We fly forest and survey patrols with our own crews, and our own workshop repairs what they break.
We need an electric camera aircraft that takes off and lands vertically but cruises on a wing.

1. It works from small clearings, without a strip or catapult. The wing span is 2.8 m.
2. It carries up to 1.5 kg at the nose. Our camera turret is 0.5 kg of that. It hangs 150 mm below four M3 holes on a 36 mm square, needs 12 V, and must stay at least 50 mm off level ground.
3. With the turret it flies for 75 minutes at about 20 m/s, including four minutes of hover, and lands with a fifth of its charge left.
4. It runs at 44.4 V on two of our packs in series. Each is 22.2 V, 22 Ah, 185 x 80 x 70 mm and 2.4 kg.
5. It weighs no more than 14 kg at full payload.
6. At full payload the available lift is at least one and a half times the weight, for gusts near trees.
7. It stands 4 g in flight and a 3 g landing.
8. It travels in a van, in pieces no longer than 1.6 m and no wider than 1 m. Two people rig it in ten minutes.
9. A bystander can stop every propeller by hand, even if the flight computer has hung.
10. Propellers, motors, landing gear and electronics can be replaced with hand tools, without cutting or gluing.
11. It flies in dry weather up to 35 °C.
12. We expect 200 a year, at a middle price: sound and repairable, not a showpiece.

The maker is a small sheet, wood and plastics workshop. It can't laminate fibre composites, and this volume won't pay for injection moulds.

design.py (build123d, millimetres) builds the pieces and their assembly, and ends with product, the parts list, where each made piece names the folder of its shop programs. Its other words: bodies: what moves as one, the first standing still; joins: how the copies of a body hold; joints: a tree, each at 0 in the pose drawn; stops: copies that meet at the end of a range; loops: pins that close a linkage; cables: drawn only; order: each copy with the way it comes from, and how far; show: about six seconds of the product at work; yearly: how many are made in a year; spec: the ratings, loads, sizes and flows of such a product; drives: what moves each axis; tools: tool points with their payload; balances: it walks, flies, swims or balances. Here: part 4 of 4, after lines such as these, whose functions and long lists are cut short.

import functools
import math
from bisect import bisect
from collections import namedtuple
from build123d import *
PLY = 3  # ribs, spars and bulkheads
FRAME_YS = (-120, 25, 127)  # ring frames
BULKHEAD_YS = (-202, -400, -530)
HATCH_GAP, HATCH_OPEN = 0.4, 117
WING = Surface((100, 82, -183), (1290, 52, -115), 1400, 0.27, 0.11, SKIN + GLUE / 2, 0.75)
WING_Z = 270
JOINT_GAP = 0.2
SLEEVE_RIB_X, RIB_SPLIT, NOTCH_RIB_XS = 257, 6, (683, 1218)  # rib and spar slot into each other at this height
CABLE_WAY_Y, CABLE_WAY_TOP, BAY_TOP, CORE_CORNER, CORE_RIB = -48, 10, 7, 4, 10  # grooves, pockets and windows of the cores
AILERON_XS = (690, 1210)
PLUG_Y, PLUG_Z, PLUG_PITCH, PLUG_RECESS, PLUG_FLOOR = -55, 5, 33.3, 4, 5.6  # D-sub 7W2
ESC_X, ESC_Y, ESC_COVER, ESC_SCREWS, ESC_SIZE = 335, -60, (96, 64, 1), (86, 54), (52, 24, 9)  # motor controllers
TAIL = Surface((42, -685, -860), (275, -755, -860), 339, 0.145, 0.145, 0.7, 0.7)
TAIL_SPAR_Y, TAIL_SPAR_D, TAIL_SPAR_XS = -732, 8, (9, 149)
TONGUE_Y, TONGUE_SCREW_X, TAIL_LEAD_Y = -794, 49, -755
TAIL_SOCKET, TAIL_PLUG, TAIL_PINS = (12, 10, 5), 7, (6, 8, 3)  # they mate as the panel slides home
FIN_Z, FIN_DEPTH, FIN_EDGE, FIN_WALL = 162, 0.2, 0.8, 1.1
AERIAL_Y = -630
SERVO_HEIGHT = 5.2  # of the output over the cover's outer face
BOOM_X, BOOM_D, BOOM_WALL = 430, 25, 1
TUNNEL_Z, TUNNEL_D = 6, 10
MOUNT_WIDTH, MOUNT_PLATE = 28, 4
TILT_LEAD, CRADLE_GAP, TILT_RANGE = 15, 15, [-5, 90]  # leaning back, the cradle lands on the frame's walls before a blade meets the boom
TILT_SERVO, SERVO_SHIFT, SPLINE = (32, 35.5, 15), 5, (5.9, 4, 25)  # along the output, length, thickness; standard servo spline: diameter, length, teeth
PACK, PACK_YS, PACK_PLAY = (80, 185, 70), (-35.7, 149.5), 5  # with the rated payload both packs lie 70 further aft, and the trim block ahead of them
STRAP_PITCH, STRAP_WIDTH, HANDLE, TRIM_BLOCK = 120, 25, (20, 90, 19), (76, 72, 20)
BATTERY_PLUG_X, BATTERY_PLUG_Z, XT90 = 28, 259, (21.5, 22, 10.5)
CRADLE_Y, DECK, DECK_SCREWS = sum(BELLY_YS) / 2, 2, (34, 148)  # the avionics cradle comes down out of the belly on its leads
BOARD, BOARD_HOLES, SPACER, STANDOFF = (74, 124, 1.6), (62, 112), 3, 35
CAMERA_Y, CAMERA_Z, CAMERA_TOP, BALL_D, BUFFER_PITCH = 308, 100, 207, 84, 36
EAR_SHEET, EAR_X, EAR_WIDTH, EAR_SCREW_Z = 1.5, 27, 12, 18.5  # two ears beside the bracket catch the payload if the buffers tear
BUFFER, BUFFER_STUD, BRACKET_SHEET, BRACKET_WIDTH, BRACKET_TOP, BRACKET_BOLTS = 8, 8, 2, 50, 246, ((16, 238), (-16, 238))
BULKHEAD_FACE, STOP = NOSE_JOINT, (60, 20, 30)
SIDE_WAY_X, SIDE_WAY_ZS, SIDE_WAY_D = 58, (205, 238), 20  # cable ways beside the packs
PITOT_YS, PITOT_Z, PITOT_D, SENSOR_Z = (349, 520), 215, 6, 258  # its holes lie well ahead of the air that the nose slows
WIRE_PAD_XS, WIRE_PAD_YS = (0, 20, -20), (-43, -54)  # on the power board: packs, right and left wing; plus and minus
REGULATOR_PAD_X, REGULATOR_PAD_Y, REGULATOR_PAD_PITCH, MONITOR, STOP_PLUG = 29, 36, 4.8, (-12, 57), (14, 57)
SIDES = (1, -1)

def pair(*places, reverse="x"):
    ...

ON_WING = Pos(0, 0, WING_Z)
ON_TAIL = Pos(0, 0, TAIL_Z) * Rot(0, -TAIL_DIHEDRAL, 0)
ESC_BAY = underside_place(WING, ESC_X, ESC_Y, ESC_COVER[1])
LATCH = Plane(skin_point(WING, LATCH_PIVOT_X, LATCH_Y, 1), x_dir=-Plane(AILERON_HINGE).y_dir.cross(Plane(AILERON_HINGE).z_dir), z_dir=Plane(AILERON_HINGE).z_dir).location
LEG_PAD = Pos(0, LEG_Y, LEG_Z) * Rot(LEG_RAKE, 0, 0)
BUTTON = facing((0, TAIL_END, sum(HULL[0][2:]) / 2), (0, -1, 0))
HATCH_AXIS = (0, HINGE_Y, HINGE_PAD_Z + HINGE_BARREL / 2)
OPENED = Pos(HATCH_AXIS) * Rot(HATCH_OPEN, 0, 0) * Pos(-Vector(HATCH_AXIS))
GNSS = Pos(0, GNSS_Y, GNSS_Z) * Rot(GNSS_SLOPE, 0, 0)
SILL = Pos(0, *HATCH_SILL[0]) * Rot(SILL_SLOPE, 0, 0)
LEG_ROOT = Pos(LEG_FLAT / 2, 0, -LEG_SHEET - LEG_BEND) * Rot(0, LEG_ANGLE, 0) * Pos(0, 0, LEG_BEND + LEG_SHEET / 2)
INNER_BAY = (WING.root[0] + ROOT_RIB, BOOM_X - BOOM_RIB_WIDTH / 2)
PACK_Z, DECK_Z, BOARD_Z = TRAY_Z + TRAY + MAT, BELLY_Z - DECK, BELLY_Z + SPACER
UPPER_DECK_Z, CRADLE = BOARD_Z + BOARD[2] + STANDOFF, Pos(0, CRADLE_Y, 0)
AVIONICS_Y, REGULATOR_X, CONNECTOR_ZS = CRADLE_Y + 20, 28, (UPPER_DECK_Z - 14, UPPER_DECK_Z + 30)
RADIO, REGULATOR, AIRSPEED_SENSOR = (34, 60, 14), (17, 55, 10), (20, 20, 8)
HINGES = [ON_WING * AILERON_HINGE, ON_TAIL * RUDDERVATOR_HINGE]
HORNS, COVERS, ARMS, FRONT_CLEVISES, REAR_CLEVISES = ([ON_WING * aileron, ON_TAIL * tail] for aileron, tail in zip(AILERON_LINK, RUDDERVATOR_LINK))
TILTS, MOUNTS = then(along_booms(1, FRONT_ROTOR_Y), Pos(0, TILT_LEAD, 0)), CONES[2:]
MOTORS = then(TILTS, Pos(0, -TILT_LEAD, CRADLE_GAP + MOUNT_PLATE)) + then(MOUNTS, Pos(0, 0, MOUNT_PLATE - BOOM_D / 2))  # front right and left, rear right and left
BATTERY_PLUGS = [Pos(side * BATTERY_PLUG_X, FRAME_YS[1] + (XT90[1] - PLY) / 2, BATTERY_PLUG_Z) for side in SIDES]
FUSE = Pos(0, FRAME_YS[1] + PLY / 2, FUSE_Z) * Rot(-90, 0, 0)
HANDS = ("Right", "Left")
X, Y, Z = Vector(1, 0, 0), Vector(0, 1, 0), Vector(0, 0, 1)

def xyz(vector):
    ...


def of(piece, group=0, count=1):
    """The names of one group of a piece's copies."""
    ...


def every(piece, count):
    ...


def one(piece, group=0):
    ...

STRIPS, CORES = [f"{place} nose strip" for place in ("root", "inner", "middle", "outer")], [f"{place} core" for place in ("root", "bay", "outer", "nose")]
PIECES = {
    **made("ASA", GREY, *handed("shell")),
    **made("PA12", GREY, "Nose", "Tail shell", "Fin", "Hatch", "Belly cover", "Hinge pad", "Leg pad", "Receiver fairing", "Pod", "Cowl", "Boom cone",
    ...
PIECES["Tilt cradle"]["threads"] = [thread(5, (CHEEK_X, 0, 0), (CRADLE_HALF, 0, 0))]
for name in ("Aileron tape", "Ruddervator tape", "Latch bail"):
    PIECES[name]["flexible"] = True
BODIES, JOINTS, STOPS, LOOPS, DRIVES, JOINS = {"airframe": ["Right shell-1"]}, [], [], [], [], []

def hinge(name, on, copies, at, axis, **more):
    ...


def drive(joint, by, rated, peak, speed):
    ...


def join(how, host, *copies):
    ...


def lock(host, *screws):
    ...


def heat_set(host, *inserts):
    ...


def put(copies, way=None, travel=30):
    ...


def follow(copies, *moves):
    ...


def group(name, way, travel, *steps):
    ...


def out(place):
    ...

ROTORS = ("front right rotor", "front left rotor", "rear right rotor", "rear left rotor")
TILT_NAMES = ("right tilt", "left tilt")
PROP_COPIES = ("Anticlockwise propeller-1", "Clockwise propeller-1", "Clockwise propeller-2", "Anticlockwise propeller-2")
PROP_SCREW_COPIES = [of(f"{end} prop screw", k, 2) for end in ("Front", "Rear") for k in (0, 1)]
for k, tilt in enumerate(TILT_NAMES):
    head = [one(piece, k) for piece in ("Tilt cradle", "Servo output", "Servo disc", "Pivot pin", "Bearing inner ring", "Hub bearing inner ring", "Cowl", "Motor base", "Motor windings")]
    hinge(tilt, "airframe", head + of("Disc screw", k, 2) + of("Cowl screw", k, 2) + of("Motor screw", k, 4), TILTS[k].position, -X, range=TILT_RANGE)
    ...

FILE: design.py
for k, rotor in enumerate(ROTORS):
    copies = [one("Motor bell", k), PROP_COPIES[k], one("Prop plate", k), *PROP_SCREW_COPIES[k], *(of("Prop adapter", k - 2) if k > 1 else [])]
    hinge(rotor, TILT_NAMES[k] if k < 2 else "airframe", copies, MOTORS[k].position, Z if k in (0, 3) else -Z)
    drive(rotor, [one("Motor windings", k), one("Motor bell", k)], 1.2, 1.8, 37800)  # 0.056 N m/A; 27 N of thrust at 0.8 N m, 51 N at the controller's 20 A
    lock(one("Motor base", k), *of("Motor screw", k, 4))
    lock(one("Motor bell", k), *PROP_SCREW_COPIES[k])
    lock(one("Boom clamp", k), one("Clamp screw", k))


def motor_steps(k):
    return [put([one(part, k) for part in ("Motor base", "Motor windings", "Motor bell")], Z, 50), put(of("Motor screw", k, 4), -Z)]


def front_boom_steps(k):
    return [put(one("Front boom", k)), put(one("Boom cone", k), Y, 50),
            *group(f"tilt frame {k + 1}", Y, 50, put(one("Tilt frame", k)), put(one("Cable bush", k), -Y), put([one("Bearing outer ring", k), one("Bearing inner ring", k)], X, 10),
                   put([one("Hub bearing outer ring", k), one("Hub bearing inner ring", k)], -X, 10),
                   put([one("Tilt servo", k), one("Servo output", k)], Z, 40), put(of("Frame screw", k, 2), -Z), put(one("Servo disc", k), -X)),
            put(one("Cone screw", k), -Z),
            *group(f"tilt head {k + 1}", Z, 50, put(one("Tilt cradle", k)), *motor_steps(k), put(one("Cowl", k), -Z, 60), put(of("Cowl screw", k, 2), -Z, 40)),
            put(of("Disc screw", k, 2), -X), put(one("Pivot pin", k), X)]


def rear_boom_steps(k):
    return [put(one("Rear boom", k)), put(one("Boom cone", k + 2), -Y, 50),
            *group(f"motor mount {k + 1}", -Y, 50, put(one("Motor mount", k)), put(one("Cable bush", k + 2), Y)), put(one("Cone screw", k + 2), -Z),
            put(one("Pod", k), -Y, 70), put(of("Pod screw", k, 2), -Z), *motor_steps(k + 2)]


def propeller_steps(k):
    return [put(copies, Z) for copies in (*(of("Prop adapter", k - 2) if k > 1 else []), PROP_COPIES[k], one("Prop plate", k), PROP_SCREW_COPIES[k])]


# Control surfaces: positive is trailing edge down
SURFACES = ("Right aileron", "Right ruddervator", "Left aileron", "Left ruddervator")
SURFACE_RANGES = ([-22, 28], [-28, 20])
SURFACE_HOSTS = ("Right upper skin-1", "Right tail panel-1", "Left upper skin-1", "Left tail panel-1")
SURFACE_TAPES = ("Aileron tape-1", "Ruddervator tape-1", "Aileron tape-2", "Ruddervator tape-2")
for k, surface in enumerate(SURFACES):
    name, axis = surface.lower(), Plane(pair(*HINGES)[k]).x_dir
    hinge(name, "airframe", [one(surface), one("Horn", k)], pair(*HINGES)[k].position, axis, flexes=SURFACE_TAPES[k], range=SURFACE_RANGES[k % 2])
    hinge(f"{name} servo", "airframe", of("Servo arm", k), pair(*ARMS)[k].position, axis, range=SURFACE_RANGES[k % 2])
    hinge(f"{name} rod", f"{name} servo", of("Pushrod", k) + of("Pushrod nut", k, 2) + of("Clevis", k, 2) + of("Clevis screw", k, 2), pair(*FRONT_CLEVISES)[k].position, axis)
    LOOPS.append({"between": [f"{name} rod", name], "at": xyz(pair(*REAR_CLEVISES)[k].position), "axis": xyz(axis)})
    drive(f"{name} servo", [one("Surface servo", k), one("Servo arm", k)], 0.2, 0.6, 400)
    join("glue", one(surface), one("Horn", k), SURFACE_TAPES[k])
    join("glue", SURFACE_HOSTS[k], SURFACE_TAPES[k])
    for end in (2 * k, 2 * k + 1):
        lock(one("Clevis", end), one("Clevis screw", end))
    lock(one("Surface servo", k), *of("Servo screw", k, 2))


def surface_steps(k):
    line, inward, rod_line = Plane(pair(*HINGES)[k]), out(pair(*COVERS)[k]), Plane(pair(*FRONT_CLEVISES, reverse="z")[k])
    ends = [put(one(piece, 2 * k + end), rod_line.y_dir * -SIDES[end]) for piece in ("Pushrod nut", "Clevis") for end in (0, 1)]
    return [*group(SURFACES[k].lower(), -line.y_dir, 70, put(one(SURFACES[k])), put(one("Horn", k), -line.z_dir)), put(SURFACE_TAPES[k], line.z_dir),
            *group(f"servo {k + 1}", -inward, 30, put(one(f"{HANDS[k // 2]} servo cover", k % 2)), put([one("Surface servo", k), one("Servo arm", k)], inward),
                   put(of("Servo screw", k, 2), -inward)),
            put(of("Cover screw", k, 2), -inward),
            *group(f"pushrod {k + 1}", -line.z_dir, 30, put(one("Pushrod", k)), *ends),
            put(of("Clevis screw", k, 2), rod_line.x_dir, 10)]


# Wings
# A glass scrim in the bond line keeps the carbon caps off the aluminium skins; it isn't drawn
for k, hand in enumerate(HANDS):
    sleeve_rib_copy, root_rib, boom_rib = one("Sleeve rib", k), f"{hand} root rib-1", f"{hand} boom rib-1"
    between = [sleeve_rib_copy, root_rib, boom_rib, *(one(piece, k) for piece in ("Aileron rib", "Outer rib", "Rear spar")), *(f"{hand} {piece}-1" for piece in ("wing tip", *STRIPS, *CORES))]
    join("glue", f"{hand} lower skin-1", *between, one("Lower cap", k), f"{hand} servo frame-1", f"{hand} controller frame-1")
    join("glue", f"{hand} upper skin-1", *between, one("Upper cap", k), f"{hand} lower skin-1")
    join("glue", one("Spar web", k), one("Upper cap", k), one("Lower cap", k), sleeve_rib_copy, root_rib, boom_rib)
    join("glue", one("Main wing sleeve", k), sleeve_rib_copy, root_rib, boom_rib)
    join("glue", one("Rear wing sleeve", k), sleeve_rib_copy, root_rib)
    join("snap", one("Latch lever", k), one("Latch bail", k))  # its ends are sprung into the lever's holes
    join("glue", f"{hand} tail panel-1", one("Tail plug", k))
    join("glue", one("Controller cover", k), *of("Motor controller", k, 2))  # heat-conducting tape
    join("glue", one("Tilt frame", k), one("Front boom", k), one("Cable bush", k))
    join("glue", one("Motor mount", k), one("Rear boom", k), one("Cable bush", k + 2))
    join("clamp", boom_rib, one("Boom clamp", k), one("Boom clamp", k + 2))  # each squeezes its slit socket onto the boom


def wing_steps(k):
    hand, outward, bay = HANDS[k], X * SIDES[k], out(pair(ESC_BAY)[k])
    booms = []
    for end, way, steps in ((k, Y, front_boom_steps(k)), (k + 2, -Y, rear_boom_steps(k))):
        booms += [put(one("Boom clamp", end), way), *group(f"boom {end + 1}", way, 80, *steps), put(one("Boom pin", end), -Z), put(one("Clamp screw", end), way.cross(Z))]
    return [put(f"{hand} lower skin-1"), put(one("Lower cap", k), Z, 40), put(one("Spar web", k), Z, 40),
            put([f"{hand} servo frame-1", f"{hand} controller frame-1"], Z, 40), put([one("Sleeve rib", k), f"{hand} boom rib-1"], Z, 50),
            put([one("Main wing sleeve", k), one("Rear wing sleeve", k)], -outward, 340), put(f"{hand} root rib-1", -outward, 50),
            put(one("Rear spar", k), out(pair(HINGES[0])[k])), put([one("Aileron rib", k), one("Outer rib", k)], Z),
            *(put(f"{hand} {piece}-1", Z, 50) for piece in STRIPS + CORES), put(one("Upper cap", k), Z), put(f"{hand} upper skin-1", Z, 50), put(f"{hand} wing tip-1", outward),
            put(one("Wing plug", k), -outward), put(of("Plug screw", k, 2), -outward),
            *group(f"controllers {k + 1}", -bay, 30, put(one("Controller cover", k)), put(of("Motor controller", k, 2), bay)), put(of("Controller screw", k, 4), -bay),
            *surface_steps(2 * k), *booms]


def rigging_steps(k):
    hand, outward, latch, tail = HANDS[k], X * SIDES[k], Plane(pair(LATCH, reverse="y")[k]), Plane(pair(ON_TAIL, reverse="y")[k])
    return [put(one("Wing socket", k), outward), put(of("Socket screw", k, 2), outward), put(one("Latch catch", k), latch.z_dir), put(of("Catch screw", k, 2), latch.z_dir),
            *group(f"{hand.lower()} wing", outward, 340, *wing_steps(k)),
            follow([one(part, k) for part in ("Latch base", "Latch lever", "Latch bail")], latch.z_dir * 0.3, latch.x_dir * 2.8, latch.z_dir * 30),
            put(of("Latch screw", k, 2), latch.z_dir), put(one("Tail spar", k), tail.x_dir, 50), put(one("Tongue insert", k), -tail.z_dir, 8), put(one("Tail socket", k), tail.x_dir),
            *group(f"{hand.lower()} tail", tail.x_dir, 130, put(f"{hand} tail panel-1"), put(one("Tail plug", k), -tail.x_dir), *surface_steps(2 * k + 1)),
            put(one("Tongue screw", k), -tail.z_dir, 15)]


# Fuselage, hatch and camera
hinge("hatch", "airframe", ["Hatch-1", "Hinge moving leaf-1", *every("Hatch screw", 2), *every("Hatch magnet", 2)], HATCH_AXIS, X,
      range=[-HATCH_OPEN, 0], holds_by=["Hinge fixed leaf-1", "Hinge moving leaf-1"])  # shut, the magnets hold it too
hinge("camera pan", "airframe", ["Camera yoke-1"], (0, CAMERA_Y, CAMERA_TOP - 49), Z)
hinge("camera tilt", "camera pan", ["Camera ball-1"], (0, CAMERA_Y, CAMERA_Z), X, range=[-95, 25])
drive("camera pan", ["Camera base-1", "Camera yoke-1"], 0.08, 0.2, 100)
drive("camera tilt", ["Camera yoke-1", "Camera ball-1"], 0.08, 0.2, 100)
CONE_FRAMES, BAY_FRAMES = ["Rear bulkhead-1", "Middle bulkhead-1"], ["Front bulkhead-1", "Rear frame-1", "Main frame-1", "Bay frame-1"]
for hand in HANDS:
    join("glue", f"{hand} shell-1", *CONE_FRAMES, *BAY_FRAMES, "Front spine-1", "Rear spine-1", "Front keel-1", "Rear keel-1", "Belly frame-1", "Hinge pad-1", "Leg pad-1",
         "Tail shell-1", "Coaming-1", "Nose bulkhead-1", f"{hand} saddle-1")
    for copy in (f"{hand} shell-1", f"{hand} saddle-1"):
        join("glue", copy, "Main centre sleeve-1", "Rear centre sleeve-1")
for strip_copy, frames in (("Rear spine-1", CONE_FRAMES), ("Rear keel-1", CONE_FRAMES), ("Front spine-1", BAY_FRAMES[:3]), ("Front keel-1", BAY_FRAMES)):
    join("glue", strip_copy, *frames)
join("glue", "Right shell-1", "Left shell-1")
join("glue", "Tail shell-1", "Button nut-1")  # the button screws out from outside
join("glue", "Bay frame-1", "Coaming-1")
join("glue", "Main frame-1", *every("Battery socket", 2))
join("glue", "Tail shell-1", "Fin-1", *every("Tail spar", 2), *every("Tail socket", 2))
join("glue", "Fin-1", "Aerial-1")
join("glue", "Coaming-1", *every("Sill magnet", 2), *every("Hatch seal", 2))
join("glue", "Hatch-1", *every("Hatch magnet", 2))
join("glue", "Nose bulkhead-1", "Battery stop-1")
join("glue", "Battery tray-1", "Battery mat-1", "Leg pad-1", "Nose bulkhead-1", *BAY_FRAMES)
join("rests", "Battery mat-1", "Trim block-1", "Pack-1")
join("glue", "Nose-1", "Pitot tube-1")
join("glue", "Leg bow-1", *every("Shoe", 2))
join("glue", "Receiver fairing-1", "Satellite receiver-1")  # this and the next three: double-sided tape that peels off
join("glue", "Autopilot pad-1", "Upper deck-1", "Autopilot-1")
join("glue", "Upper deck-1", "Radio-1", "Radio regulator-1", "Servo regulator-1")
join("glue", "Nose bulkhead-1", "Airspeed sensor-1")
join("glue", "Upper deck-1", *every("Lead connector", 3))  # by their lower halves
heat_set("Nose-1", *every("Nose insert", 4))
heat_set("Leg pad-1", *every("Leg insert", 4))
heat_set("Belly frame-1", *every("Cradle insert", 4))
heat_set("Tail shell-1", *every("Tongue insert", 2))
for k in range(4):
    lock(one("Cradle insert", k), one("Cradle screw", k))
    lock(one("Leg insert", k), one("Leg screw", k))
    lock(one("Nose insert", k), one("Nose screw", k))
    lock(one("Standoff", k), one("Board screw", k), one("Deck screw", k))
for k in (0, 1):
    join("glue", one("Pack rail", k), one("Rail pad", k), *BAY_FRAMES[:3])
    lock(one("Tongue insert", k), one("Tongue screw", k))  # a nylon patch on the thread, as it is undone for transport
    join("glue", one("Pack", k), one("Pack handle", k))  # bonded under the pack's sleeve by its maker
    join("press", one("Battery socket", k), one("Battery plug", k))  # held by its sprung contacts, and pulled by hand
    join("tie", one("Strap", k), "Pack-2", "Battery tray-1")  # drawn tight through its buckle and closed by hook and loop

ORDER = [
    put("Right shell-1"),
    *group("bay frames", -X, 110, put("Battery tray-1"), put("Battery mat-1", Z), put("Bay frame-1", -Y, 350),
           *group("fuse frame", -Y, 260, put("Main frame-1"), put("Fuse-1", Y), put(every("Fuse screw", 2), Y), put(every("Fuse nut", 2), -Y), put(every("Battery socket", 2), Y, 40)),
           put("Rear frame-1", -Y, 100),
           *[step for k in (0, 1) for step in group(f"rail {k + 1}", -Y, 250, put(one("Pack rail", k)), put(one("Rail pad", k), -Z))],
           put("Front bulkhead-1", -Y), put("Front keel-1", -Z), put("Front spine-1", Z),
           *group("leg seat", -Z, 40, put("Leg pad-1"), put(every("Leg insert", 4), -out(LEG_PAD)))),
    *group("cone frames", -X, 100, put("Rear spine-1"), put(CONE_FRAMES, -Z), put("Rear keel-1", -Z)),
    *group("belly seat", -X, 100, put("Belly frame-1"), put(every("Cradle insert", 4), -Z)), put("Hinge pad-1", -X, 100),
    *group("tail end", -X, 100, put("Tail shell-1"), follow("Button nut-1", Y * 95, Z * 15, Y * 270), put("Safety button-1", out(BUTTON))),  # the nut passes over the spar sockets
    *group("sill", -X, 100, put("Coaming-1"), put(every("Sill magnet", 2), out(SILL))),
    put("Left shell-1", -X, 110), put(every("Hatch seal", 2), out(SILL)), put(["Main centre sleeve-1", "Rear centre sleeve-1"], X, 210),
    put("Right saddle-1", X, 60), put("Left saddle-1", -X, 60),
    *group("cradle", -Z, 110, put("Lower deck-1"), put(every("Board screw", 4), -Z), put(every("Spacer", 4), Z), put("Power board-1", Z, 50), put(every("Standoff", 4), Z),
           *group("top deck", Z, 40, put("Upper deck-1"), put(every("Lead connector", 3), Z), put(["Radio-1", "Radio regulator-1", "Servo regulator-1"], -Z),
                  put("Autopilot pad-1", Z), put("Autopilot-1", Z)), put(every("Deck screw", 4), Z)),
    put(every("Cradle screw", 4), -Z),
    *group("legs", -out(LEG_PAD), 30, put("Leg bow-1"), *[put(one("Shoe", k), Plane(foot).x_dir) for k, foot in enumerate(pair(LEG_PAD * LEG_ROOT, reverse="y"))]),
    put(every("Leg screw", 4), -out(LEG_PAD)),
    *group("nose", Y, 30, put("Nose bulkhead-1"), put("Airspeed sensor-1", Y),
           *group("camera", Y, 30, put("Camera bracket-1"),
                  *group("gimbal", -Z, 30, put(["Camera base-1", "Camera yoke-1", "Camera ball-1"]), put("Payload catch-1", Z), put(every("Buffer", 4), Z)),
                  put(every("Buffer nut", 4), Z),
                  *[step for k, side in enumerate(SIDES) for step in (put(one("Ear screw", k), X * side), put(one("Ear nut", k), X * -side, 12))]),
           put(every("Bulkhead washer", 6), -Y), put(every("Bracket screw", 2), -Y), put(every("Bracket nut", 2), Y, 10),
           *group("nose cap", Y, 90, put("Nose-1"), put(every("Nose insert", 4), -Y), put("Pitot tube-1", Y)), put(every("Nose screw", 4), -Y), put("Battery stop-1", -Y)),
    *group("receiver", out(GNSS), 20, put("Receiver fairing-1"), put("Satellite receiver-1", -out(GNSS))), put(every("Fairing screw", 2), out(GNSS)),
    *group("fin", -Z, 30, put("Fin-1"), put("Aerial-1", Z, 130)),
    put("Belly cover-1", -Z), put(every("Belly screw", 4), -Z),
    put(["Main joiner-1", "Rear joiner-1"], X, 540), *rigging_steps(0), *rigging_steps(1),
    follow("Trim block-1", Y * (PACK_YS[1] - PACK_YS[0] + TRIM_BLOCK[1] + 10), Z * 160), follow(["Pack-1", "Pack handle-1"], Y * PACK[1], Z * 160),
    put(["Pack-2", "Pack handle-2"], Z, 160), {"put": every("Strap", 2), "in_place": "threaded"}, follow(every("Battery plug", 2), Y * 20, Z * 80),
    *group("hatch", Z, 40, put("Hatch-1"), put(every("Hatch magnet", 2), -out(OPENED * SILL)), put(["Hinge fixed leaf-1", "Hinge moving leaf-1"], out(OPENED), 20),
           put(every("Hatch screw", 2), out(OPENED), 12)),
    put(every("Hinge screw", 2), Z, 10),
    *[step for k in range(4) for step in propeller_steps(k)],
]


def lead(d, colour, *points, cores=1, onward=()):
    """A silicone cable along straight runs, bent round each corner at three diameters, or at two where the runs are short; onward is its way on a link that moves."""
    points = [point.position if isinstance(point, Location) else Vector(point) for point in points]
    runs = [b - a for a, b in zip(points, points[1:])]
    room = [run.length * (0.95 if k in (0, len(runs) - 1) else 0.48) for k, run in enumerate(runs)]
    spots = [(points[0], runs[0])]
    for k, (before, after) in enumerate(zip(runs, runs[1:])):
        reach = min(max(3.3 * d * math.tan(math.radians(before.get_angle(after) / 2)), 2), room[k], room[k + 1])
        spots += [(points[k + 1] - before.normalized() * reach, before), (points[k + 1] + after.normalized() * reach, after)]
    way = [*(("airframe", *spot) for spot in spots), ("airframe", points[-1], runs[-1]), *onward]
    return {"d": d, "cores": cores, "finish": f"{colour} rubber", "through": [[link, xyz(at), xyz(heading.normalized())] for link, at, heading in way]}


POWER_WIRE, WING_WIRE, MOTOR_WIRE, TILT_CABLE, RAIL_WIRE = 5, 4.5, 3.5, 4, 2.5  # 10, 12 and 14 AWG, three cores of 0.5 mm2, 18 AWG
PILOT_Z, BOARD_TOP = UPPER_DECK_Z + DECK + 8, BOARD_Z + BOARD[2]


def wing_leads(k):
    """From the wing's plug to its controllers, motors and servos; the tilt heads are alike on both sides."""
    def spot(x, y, z):
        return SIDES[k] * x, y, WING_Z + z

    def on_controller(end, y, z=7):
        return pair(ON_WING * ESC_BAY * Pos(end * ESC_SIZE[0] / 2, y, z))[k]

    def from_plug(contact, slot, z):
        return [spot(plug, PLUG_Y + contact, PLUG_Z), spot(plug + 25, PLUG_Y + contact, PLUG_Z), spot(SLEEVE_RIB_X - 25, CABLE_WAY_Y + slot, z), spot(SLEEVE_RIB_X + 8, CABLE_WAY_Y + slot, z)]

    plug, tilt, mount, cover = WING.root[0] + PLUG_RECESS + 8, TILTS[k], MOUNTS[k], pair(COVERS[0] * Pos(-28, 6, SERVO_HEIGHT))[k].position
    leads = [lead(MOTOR_WIRE, colour, *from_plug(contact, slot, 1.5), spot(ESC_X - 48, ESC_Y + y, 5), on_controller(-1, y))
             for y, colour, contact, slot in ((19, "red", 9, 9), (7, "black", -9, 4), (-7, "red", 9, -4), (-19, "black", -9, -9))]
    leads += [lead(1.6, "white", *from_plug(y / 8, y / 13, 1.5), spot(ESC_X - 48, ESC_Y + y, 5), on_controller(-1, y), cores=2) for y in (13, -13)]
    for row, (x, z) in zip((-3.7, 0, 3.7), ((-1.9, -1.9), (-1.9, 1.9), (1.9, -1.9))):  # three phases, side by side or bundled
        z += TUNNEL_Z
        head = [(TILT_NAMES[k], (tilt * Pos(row, *at)).position, Vector(0, *heading)) for at, heading in (((15, -10), (3, 4)), ((14, 10), (-1, 4)), ((8, CRADLE_GAP + MOUNT_PLATE + 8), (-1, 3)))]
        leads += [lead(MOTOR_WIRE, "black", on_controller(1, 13 + row), spot(ESC_X + 48, CABLE_WAY_Y + 2 + row, z), spot(BOOM_X + x, CABLE_WAY_Y + 2 + row, z), spot(BOOM_X + x, 70, z),
                       tilt * Pos(row, -110, -1), tilt * Pos(row, -51, -1), tilt * Pos(row, -39, -15), tilt * Pos(row, -31, -15), onward=head),  # tilted, the loop hangs slack under the frame
                  lead(MOTOR_WIRE, "black", on_controller(1, row - 13), spot(ESC_X + 48, CABLE_WAY_Y - 10 + row, z), spot(BOOM_X + x, CABLE_WAY_Y - 5 + row, z), spot(BOOM_X + x, -140, z),
                       mount * Pos(row, 90, -2), mount * Pos(row, 41, -2), mount * Pos(row, 35, -5.5), mount * Pos(row, 18, -5.5))]
    return [*leads,
            lead(TILT_CABLE, "grey", *from_plug(2, 3, 7), spot(BOOM_X + 1.8, CABLE_WAY_Y + 3, TUNNEL_Z + 1.8), spot(BOOM_X + 1.8, 70, TUNNEL_Z + 1.8), tilt * Pos(0, -110, 3),
                 tilt * Pos(0, TILT_SERVO[2] / 2 - TILT_SERVO[1], 3), cores=3),
            lead(2.5, "grey", *from_plug(-2, -3, 7), spot(INNER_BAY[1] - 10, CABLE_WAY_Y - 3, 7), spot(BOOM_X - 8, CABLE_WAY_Y, 1.5), spot(AILERON_XS[0] - 7, CABLE_WAY_Y, 2),
                 cover - X * SIDES[k] * 14 + Z * 2, cover + Z, cores=3)]


def to_autopilot(side, y):
    """Behind the battery bay a lead hangs in a loop, so that the cradle can come down out of the belly."""
    return [(side * 54, CRADLE_Y, 200), (side * 50, CRADLE_Y - 40, 222), (side * 46, AVIONICS_Y + y, PILOT_Z), (side * 22, AVIONICS_Y + y, PILOT_Z)]


def fuselage_leads(k):
    """From one side's pack socket, wing socket and tail servo to the cradle."""
    side, socket, way_z = SIDES[k], WING.root[0] - JOINT_GAP - PLUG_RECESS - 8, SIDE_WAY_ZS[1]
    poles = [(side * (BATTERY_PLUG_X + shift), FRAME_YS[1] - PLY / 2, BATTERY_PLUG_Z) for shift in (-5.5, 5.5)]

    def in_tail(x, y=TAIL_LEAD_Y):
        return pair(ON_TAIL * Pos(x, y, 0))[k]

    def from_wing(contact, x, z):
        return [(side * socket, PLUG_Y + contact, WING_Z + PLUG_Z), (side * (SIDE_WAY_X + x), PLUG_Y + contact, WING_Z + PLUG_Z), (side * (SIDE_WAY_X + x), PLUG_Y + contact - 12, way_z + z),
                (side * (SIDE_WAY_X + x), BULKHEAD_YS[0] - 25, way_z + z)]

    def to_connector(x, y, shift):
        return [(side * (50 + shift), CRADLE_Y + 25, 212 + shift), (side * 44, CRADLE_Y - 18 + shift, 262), (x, CRADLE_Y + y, CONNECTOR_ZS[1] + 22), (x, CRADLE_Y + y, CONNECTOR_ZS[1])]

    return [lead(POWER_WIRE, ("red", "black")[k], poles[0], (poles[0][0], 0, BATTERY_PLUG_Z - 1), (side * 55, -35, 256), (side * 55, -80, way_z - 4),
                 (side * 55, BULKHEAD_YS[0] - 25, way_z - 4), *to_connector(WIRE_PAD_XS[0], WIRE_PAD_YS[k], -4)),
            lead(POWER_WIRE, "yellow", poles[1], (poles[1][0], -14, BATTERY_PLUG_Z - 1), (side * 62, -22, way_z + 4), (side * SIDE_WAY_X, 12, way_z + 2), (side * SIDE_WAY_X, 58, way_z + 2),
                 FUSE * Pos(side * 50, 0, 10), FUSE * Pos(side * 22, 0, 10)),  # puts the packs in series through the fuse
            *(lead(WING_WIRE, colour, *from_wing(contact, 3, z), *to_connector(WIRE_PAD_XS[k + 1], y, z + 4))
              for colour, contact, z, y in zip(("red", "black"), (9, -9), (-4, 1), WIRE_PAD_YS)),
            lead(3, "grey", *from_wing(2, 0, 5), *to_autopilot(side, -8), cores=4), lead(RAIL_WIRE, "red", *from_wing(-2, -4, 2), *to_autopilot(side, -14)),
            lead(2.5, "grey", (side * 22, AVIONICS_Y - 22, PILOT_Z), (side * 43, AVIONICS_Y - 22, PILOT_Z), (side * 43, AVIONICS_Y + 10, 206), (side * 43, CRADLE_Y - 72, 206),
                 (side * 12, BULKHEAD_YS[1] - 10, 215), (side * 5, -700, 215), (side * 5, TAIL_SPAR_Y - 8, 214), in_tail(12), in_tail(TAIL.root[0] - JOINT_GAP - TAIL_SOCKET[0]), cores=3),
            lead(2, "grey", in_tail(TAIL.root[0] + TAIL_PLUG), in_tail(55), pair(COVERS[1] * Pos(-28, 6, SERVO_HEIGHT + 1))[k], cores=3)]


def avionics_leads():
    front, rear, ahead, under = AVIONICS_Y + RADIO[1] / 2, AVIONICS_Y - RADIO[1] / 2, CRADLE_Y + 75, UPPER_DECK_Z - 7
    plug_y, on_pack, slot_y, regulator_rear = BATTERY_PLUGS[0].position.Y + 39, PACK_Z + PACK[2] + 2.3, CRADLE_Y - 28, AVIONICS_Y - REGULATOR[1] / 2
    monitor, stop_plug = ((x, CRADLE_Y + y) for x, y in (MONITOR, STOP_PLUG))

    def from_nose(side, shift):
        return [(side * 47, 276, PITOT_Z + shift), (side * 47, 250, PITOT_Z + shift), (side * SIDE_WAY_X, 190, SIDE_WAY_ZS[0] + shift), (side * SIDE_WAY_X, BULKHEAD_YS[0] - 25, SIDE_WAY_ZS[0] + shift)]

    def camera_way(shift):
        return [(0, CAMERA_Y + shift, CAMERA_TOP), (0, CAMERA_Y + shift, 230 + shift), (-38, 288 + shift, 227 + shift), *from_nose(-1, shift), (-54, CRADLE_Y - 10, 202 + shift)]

    leads = []
    for colour, x in (("red", BATTERY_PLUG_X - 5.5), ("black", BATTERY_PLUG_X + 5.5)):  # the packs' own leads
        leads += [lead(WING_WIRE, colour, (x, 46, on_pack), (x, 72, on_pack + 5), (x, 165, on_pack + 5), (x, 165, 279), (x, 125, 279), (x, 98, BATTERY_PLUG_Z), (x, plug_y, BATTERY_PLUG_Z)),
                  lead(WING_WIRE, colour, (-x, 185, on_pack), (-x, 115, BATTERY_PLUG_Z), (-x, plug_y, BATTERY_PLUG_Z))]
    for x, d in zip(WIRE_PAD_XS, (POWER_WIRE, WING_WIRE, WING_WIRE)):
        leads += [lead(d, colour, (x, CRADLE_Y + y, BOARD_TOP), (x, CRADLE_Y + y, CONNECTOR_ZS[0])) for colour, y in zip(("red", "black"), WIRE_PAD_YS)]
    for colour, side in zip(("red", "black"), SIDES):
        y, x = CRADLE_Y + REGULATOR_PAD_Y - side * REGULATOR_PAD_PITCH / 2, REGULATOR_X - 3 + 2 * side
        leads += [lead(2.3, colour, (hand * REGULATOR_PAD_X, y, BOARD_TOP), (hand * REGULATOR_PAD_X, y, UPPER_DECK_Z - REGULATOR[2])) for hand in SIDES]  # supply of the two regulators
        leads += [lead(3, colour, (x, regulator_rear, under), (x - 4, slot_y, under), (x - 10, slot_y, PILOT_Z), (x - 12, rear, PILOT_Z)),  # servo rail
                  lead(3, "clear", (side * 1.5, PITOT_YS[0], PITOT_Z), (side * 2, 339, PITOT_Z), (side * 5, 333, 234), (side * 5, 292, SENSOR_Z - 3),
                       (side * 5, BULKHEAD_FACE + AIRSPEED_SENSOR[2], SENSOR_Z - 3))]  # total and static pressure
    return [*leads,
            lead(2, "white", (*monitor, BOARD_TOP + 4), (*monitor, 204), (monitor[0], ahead, 204), (monitor[0], ahead, PILOT_Z), (monitor[0], front, PILOT_Z), cores=6),
            lead(2, "white", BUTTON * Pos(0, 0, -18), BUTTON * Pos(0, 0, -66), (0, TAIL_SPAR_Y - 13, 214), (0, -420, 215),
                 (20, -388, 204), (46, CRADLE_Y - 62, 200), (46, ahead, 204), (stop_plug[0], ahead, 204), (*stop_plug, 204),
                 (*stop_plug, BOARD_TOP + 4), cores=2),
            lead(2, "red", (-REGULATOR_X, regulator_rear, under), (-REGULATOR_X, rear - 12, under), (-12, rear - 12, under), (-12, rear, under), cores=2),
            lead(2, "white", (-5, rear, under), (-5, slot_y, under), (-5, slot_y, PILOT_Z), (-5, rear, PILOT_Z), cores=4),
            lead(1.6, "white", (AIRSPEED_SENSOR[0] / 2, BULKHEAD_FACE + 5, SENSOR_Z), (26, 274, SENSOR_Z - 4), (42, 290, PITOT_Z + 6), *from_nose(1, 0), *to_autopilot(1, 10), cores=4),
            lead(2.5, "white", GNSS * Pos(0, 0, 0.6), GNSS * Pos(0, 0, -24), (-25, CRADLE_Y, 270), (-30, ahead, 262), (0, ahead, PILOT_Z), (0, front, PILOT_Z), cores=6),
            lead(2, "brown", (0, AERIAL_Y, FIN_Z + 5), (0, AERIAL_Y, 196), (0, BULKHEAD_YS[1], 196), (-42, CRADLE_Y - 68, 200), (-42, ahead, under - 3), (-5, ahead, under - 3),
                 (-5, front, under - 3), cores=2),
            lead(3, "black", *camera_way(-3), (-47, CRADLE_Y - 10, 224), (-47, ahead + 4, under), (6, ahead + 4, under), (6, front, under), cores=4),
            lead(3, "red", *camera_way(3), (-54, CRADLE_Y - 10, 228), (-54, AVIONICS_Y + 8, under + 2), (-REGULATOR_X - REGULATOR[0] / 2, AVIONICS_Y + 8, under + 2), cores=2)]


# Supply rails
# 44.4 V, 30 A in hover, 80 A peak: two packs in series through the 125 A fuse, with the XT90 plugs under the hatch as the isolator, and the shunt on the power board
# Drives: on the board four MOSFETs switch the plus of each wing, and the latching stop button opens them whatever the autopilot does. Each wing has a 60 A
#   fuse, the 40 A contacts of its connector, two controllers, each set to draw 20 A at most, and three 14 AWG phase leads from each through the boom to its motor
# 7.4 V, 10 A: servo regulator, behind its own 5 A fuse, to the autopilot's servo rail, and from there to both tail servos. The five signal contacts of a wing
#   connector carry this rail, on an 18 AWG wire, and the pulses for aileron, tilt and two throttles; the minus contact is their return
# 12 V, 3 A: radio regulator, behind its own 2 A fuse, to the radio and to the camera's motors and slip ring; a data lead joins the two
# 5 V, 2 A: converter on the power board, behind its own 2 A fuse, to the autopilot, with the voltage and current signals; the autopilot feeds the satellite
#   receiver and the airspeed sensor
# The thin leads and the phase leads end in the plugs of the bought units, and are sleeved and tied where they pass a frame or a cowl; neither is drawn
CABLES = [*avionics_leads(), *(cable for k in (0, 1) for cable in fuselage_leads(k) + wing_leads(k))]

product = {
    "name": "Electric VTOL observation aircraft",
    "yearly": 200,
    "pieces": PIECES,
    "bodies": BODIES,
    "joins": JOINS,
    "joints": JOINTS,
    "stops": STOPS,
    "loops": LOOPS,
    "drives": DRIVES,
    "tools": [{"on": "Camera bracket-1", "at": [0, CAMERA_Y, CAMERA_TOP + EAR_SHEET + BUFFER], "payload_kg": 1.5}],  # balanced by moving the packs aft
    "balances": True,  # it flies
    "cables": CABLES,
    "order": ORDER,
    "show": [
        {"move": {"hatch": -HATCH_OPEN}, "seconds": 1},
        {"move": {**{rotor: 1080 for rotor in ROTORS}, "camera tilt": -80}, "seconds": 1.5, "steady": True},
        {"move": {**{rotor: 2160 for rotor in ROTORS}, **{tilt: TILT_RANGE[1] for tilt in TILT_NAMES}}, "seconds": 1.5, "steady": True},
        {"move": {**{rotor: 2880 for rotor in ROTORS[:2]}, "right aileron servo": -22, "left aileron servo": 28, "right ruddervator servo": -28,
                  "left ruddervator servo": -28, "camera pan": 90, "camera tilt": -40}, "seconds": 1, "steady": True},
        {"move": {**{rotor: 3600 for rotor in ROTORS[:2]}, "right aileron servo": 28, "left aileron servo": -22, "right ruddervator servo": 20,
                  "left ruddervator servo": 20, "camera pan": -90}, "seconds": 1.2, "steady": True},
    ],
    "spec": {"grams": 11200,
             "volts": 44.4,
             "loads": [*({"on": one("Motor base", k), "newtons": 51, "way": [0, 0, 1], "at": xyz(MOTORS[k].position)} for k in (0, 2)),  # full thrust; the left side is alike
                       {"on": "Camera bracket-1", "newtons": 59, "way": [0, 0, -1], "at": [0, CAMERA_Y, CAMERA_TOP + EAR_SHEET + BUFFER]}]},  # the payload at 4 g
}
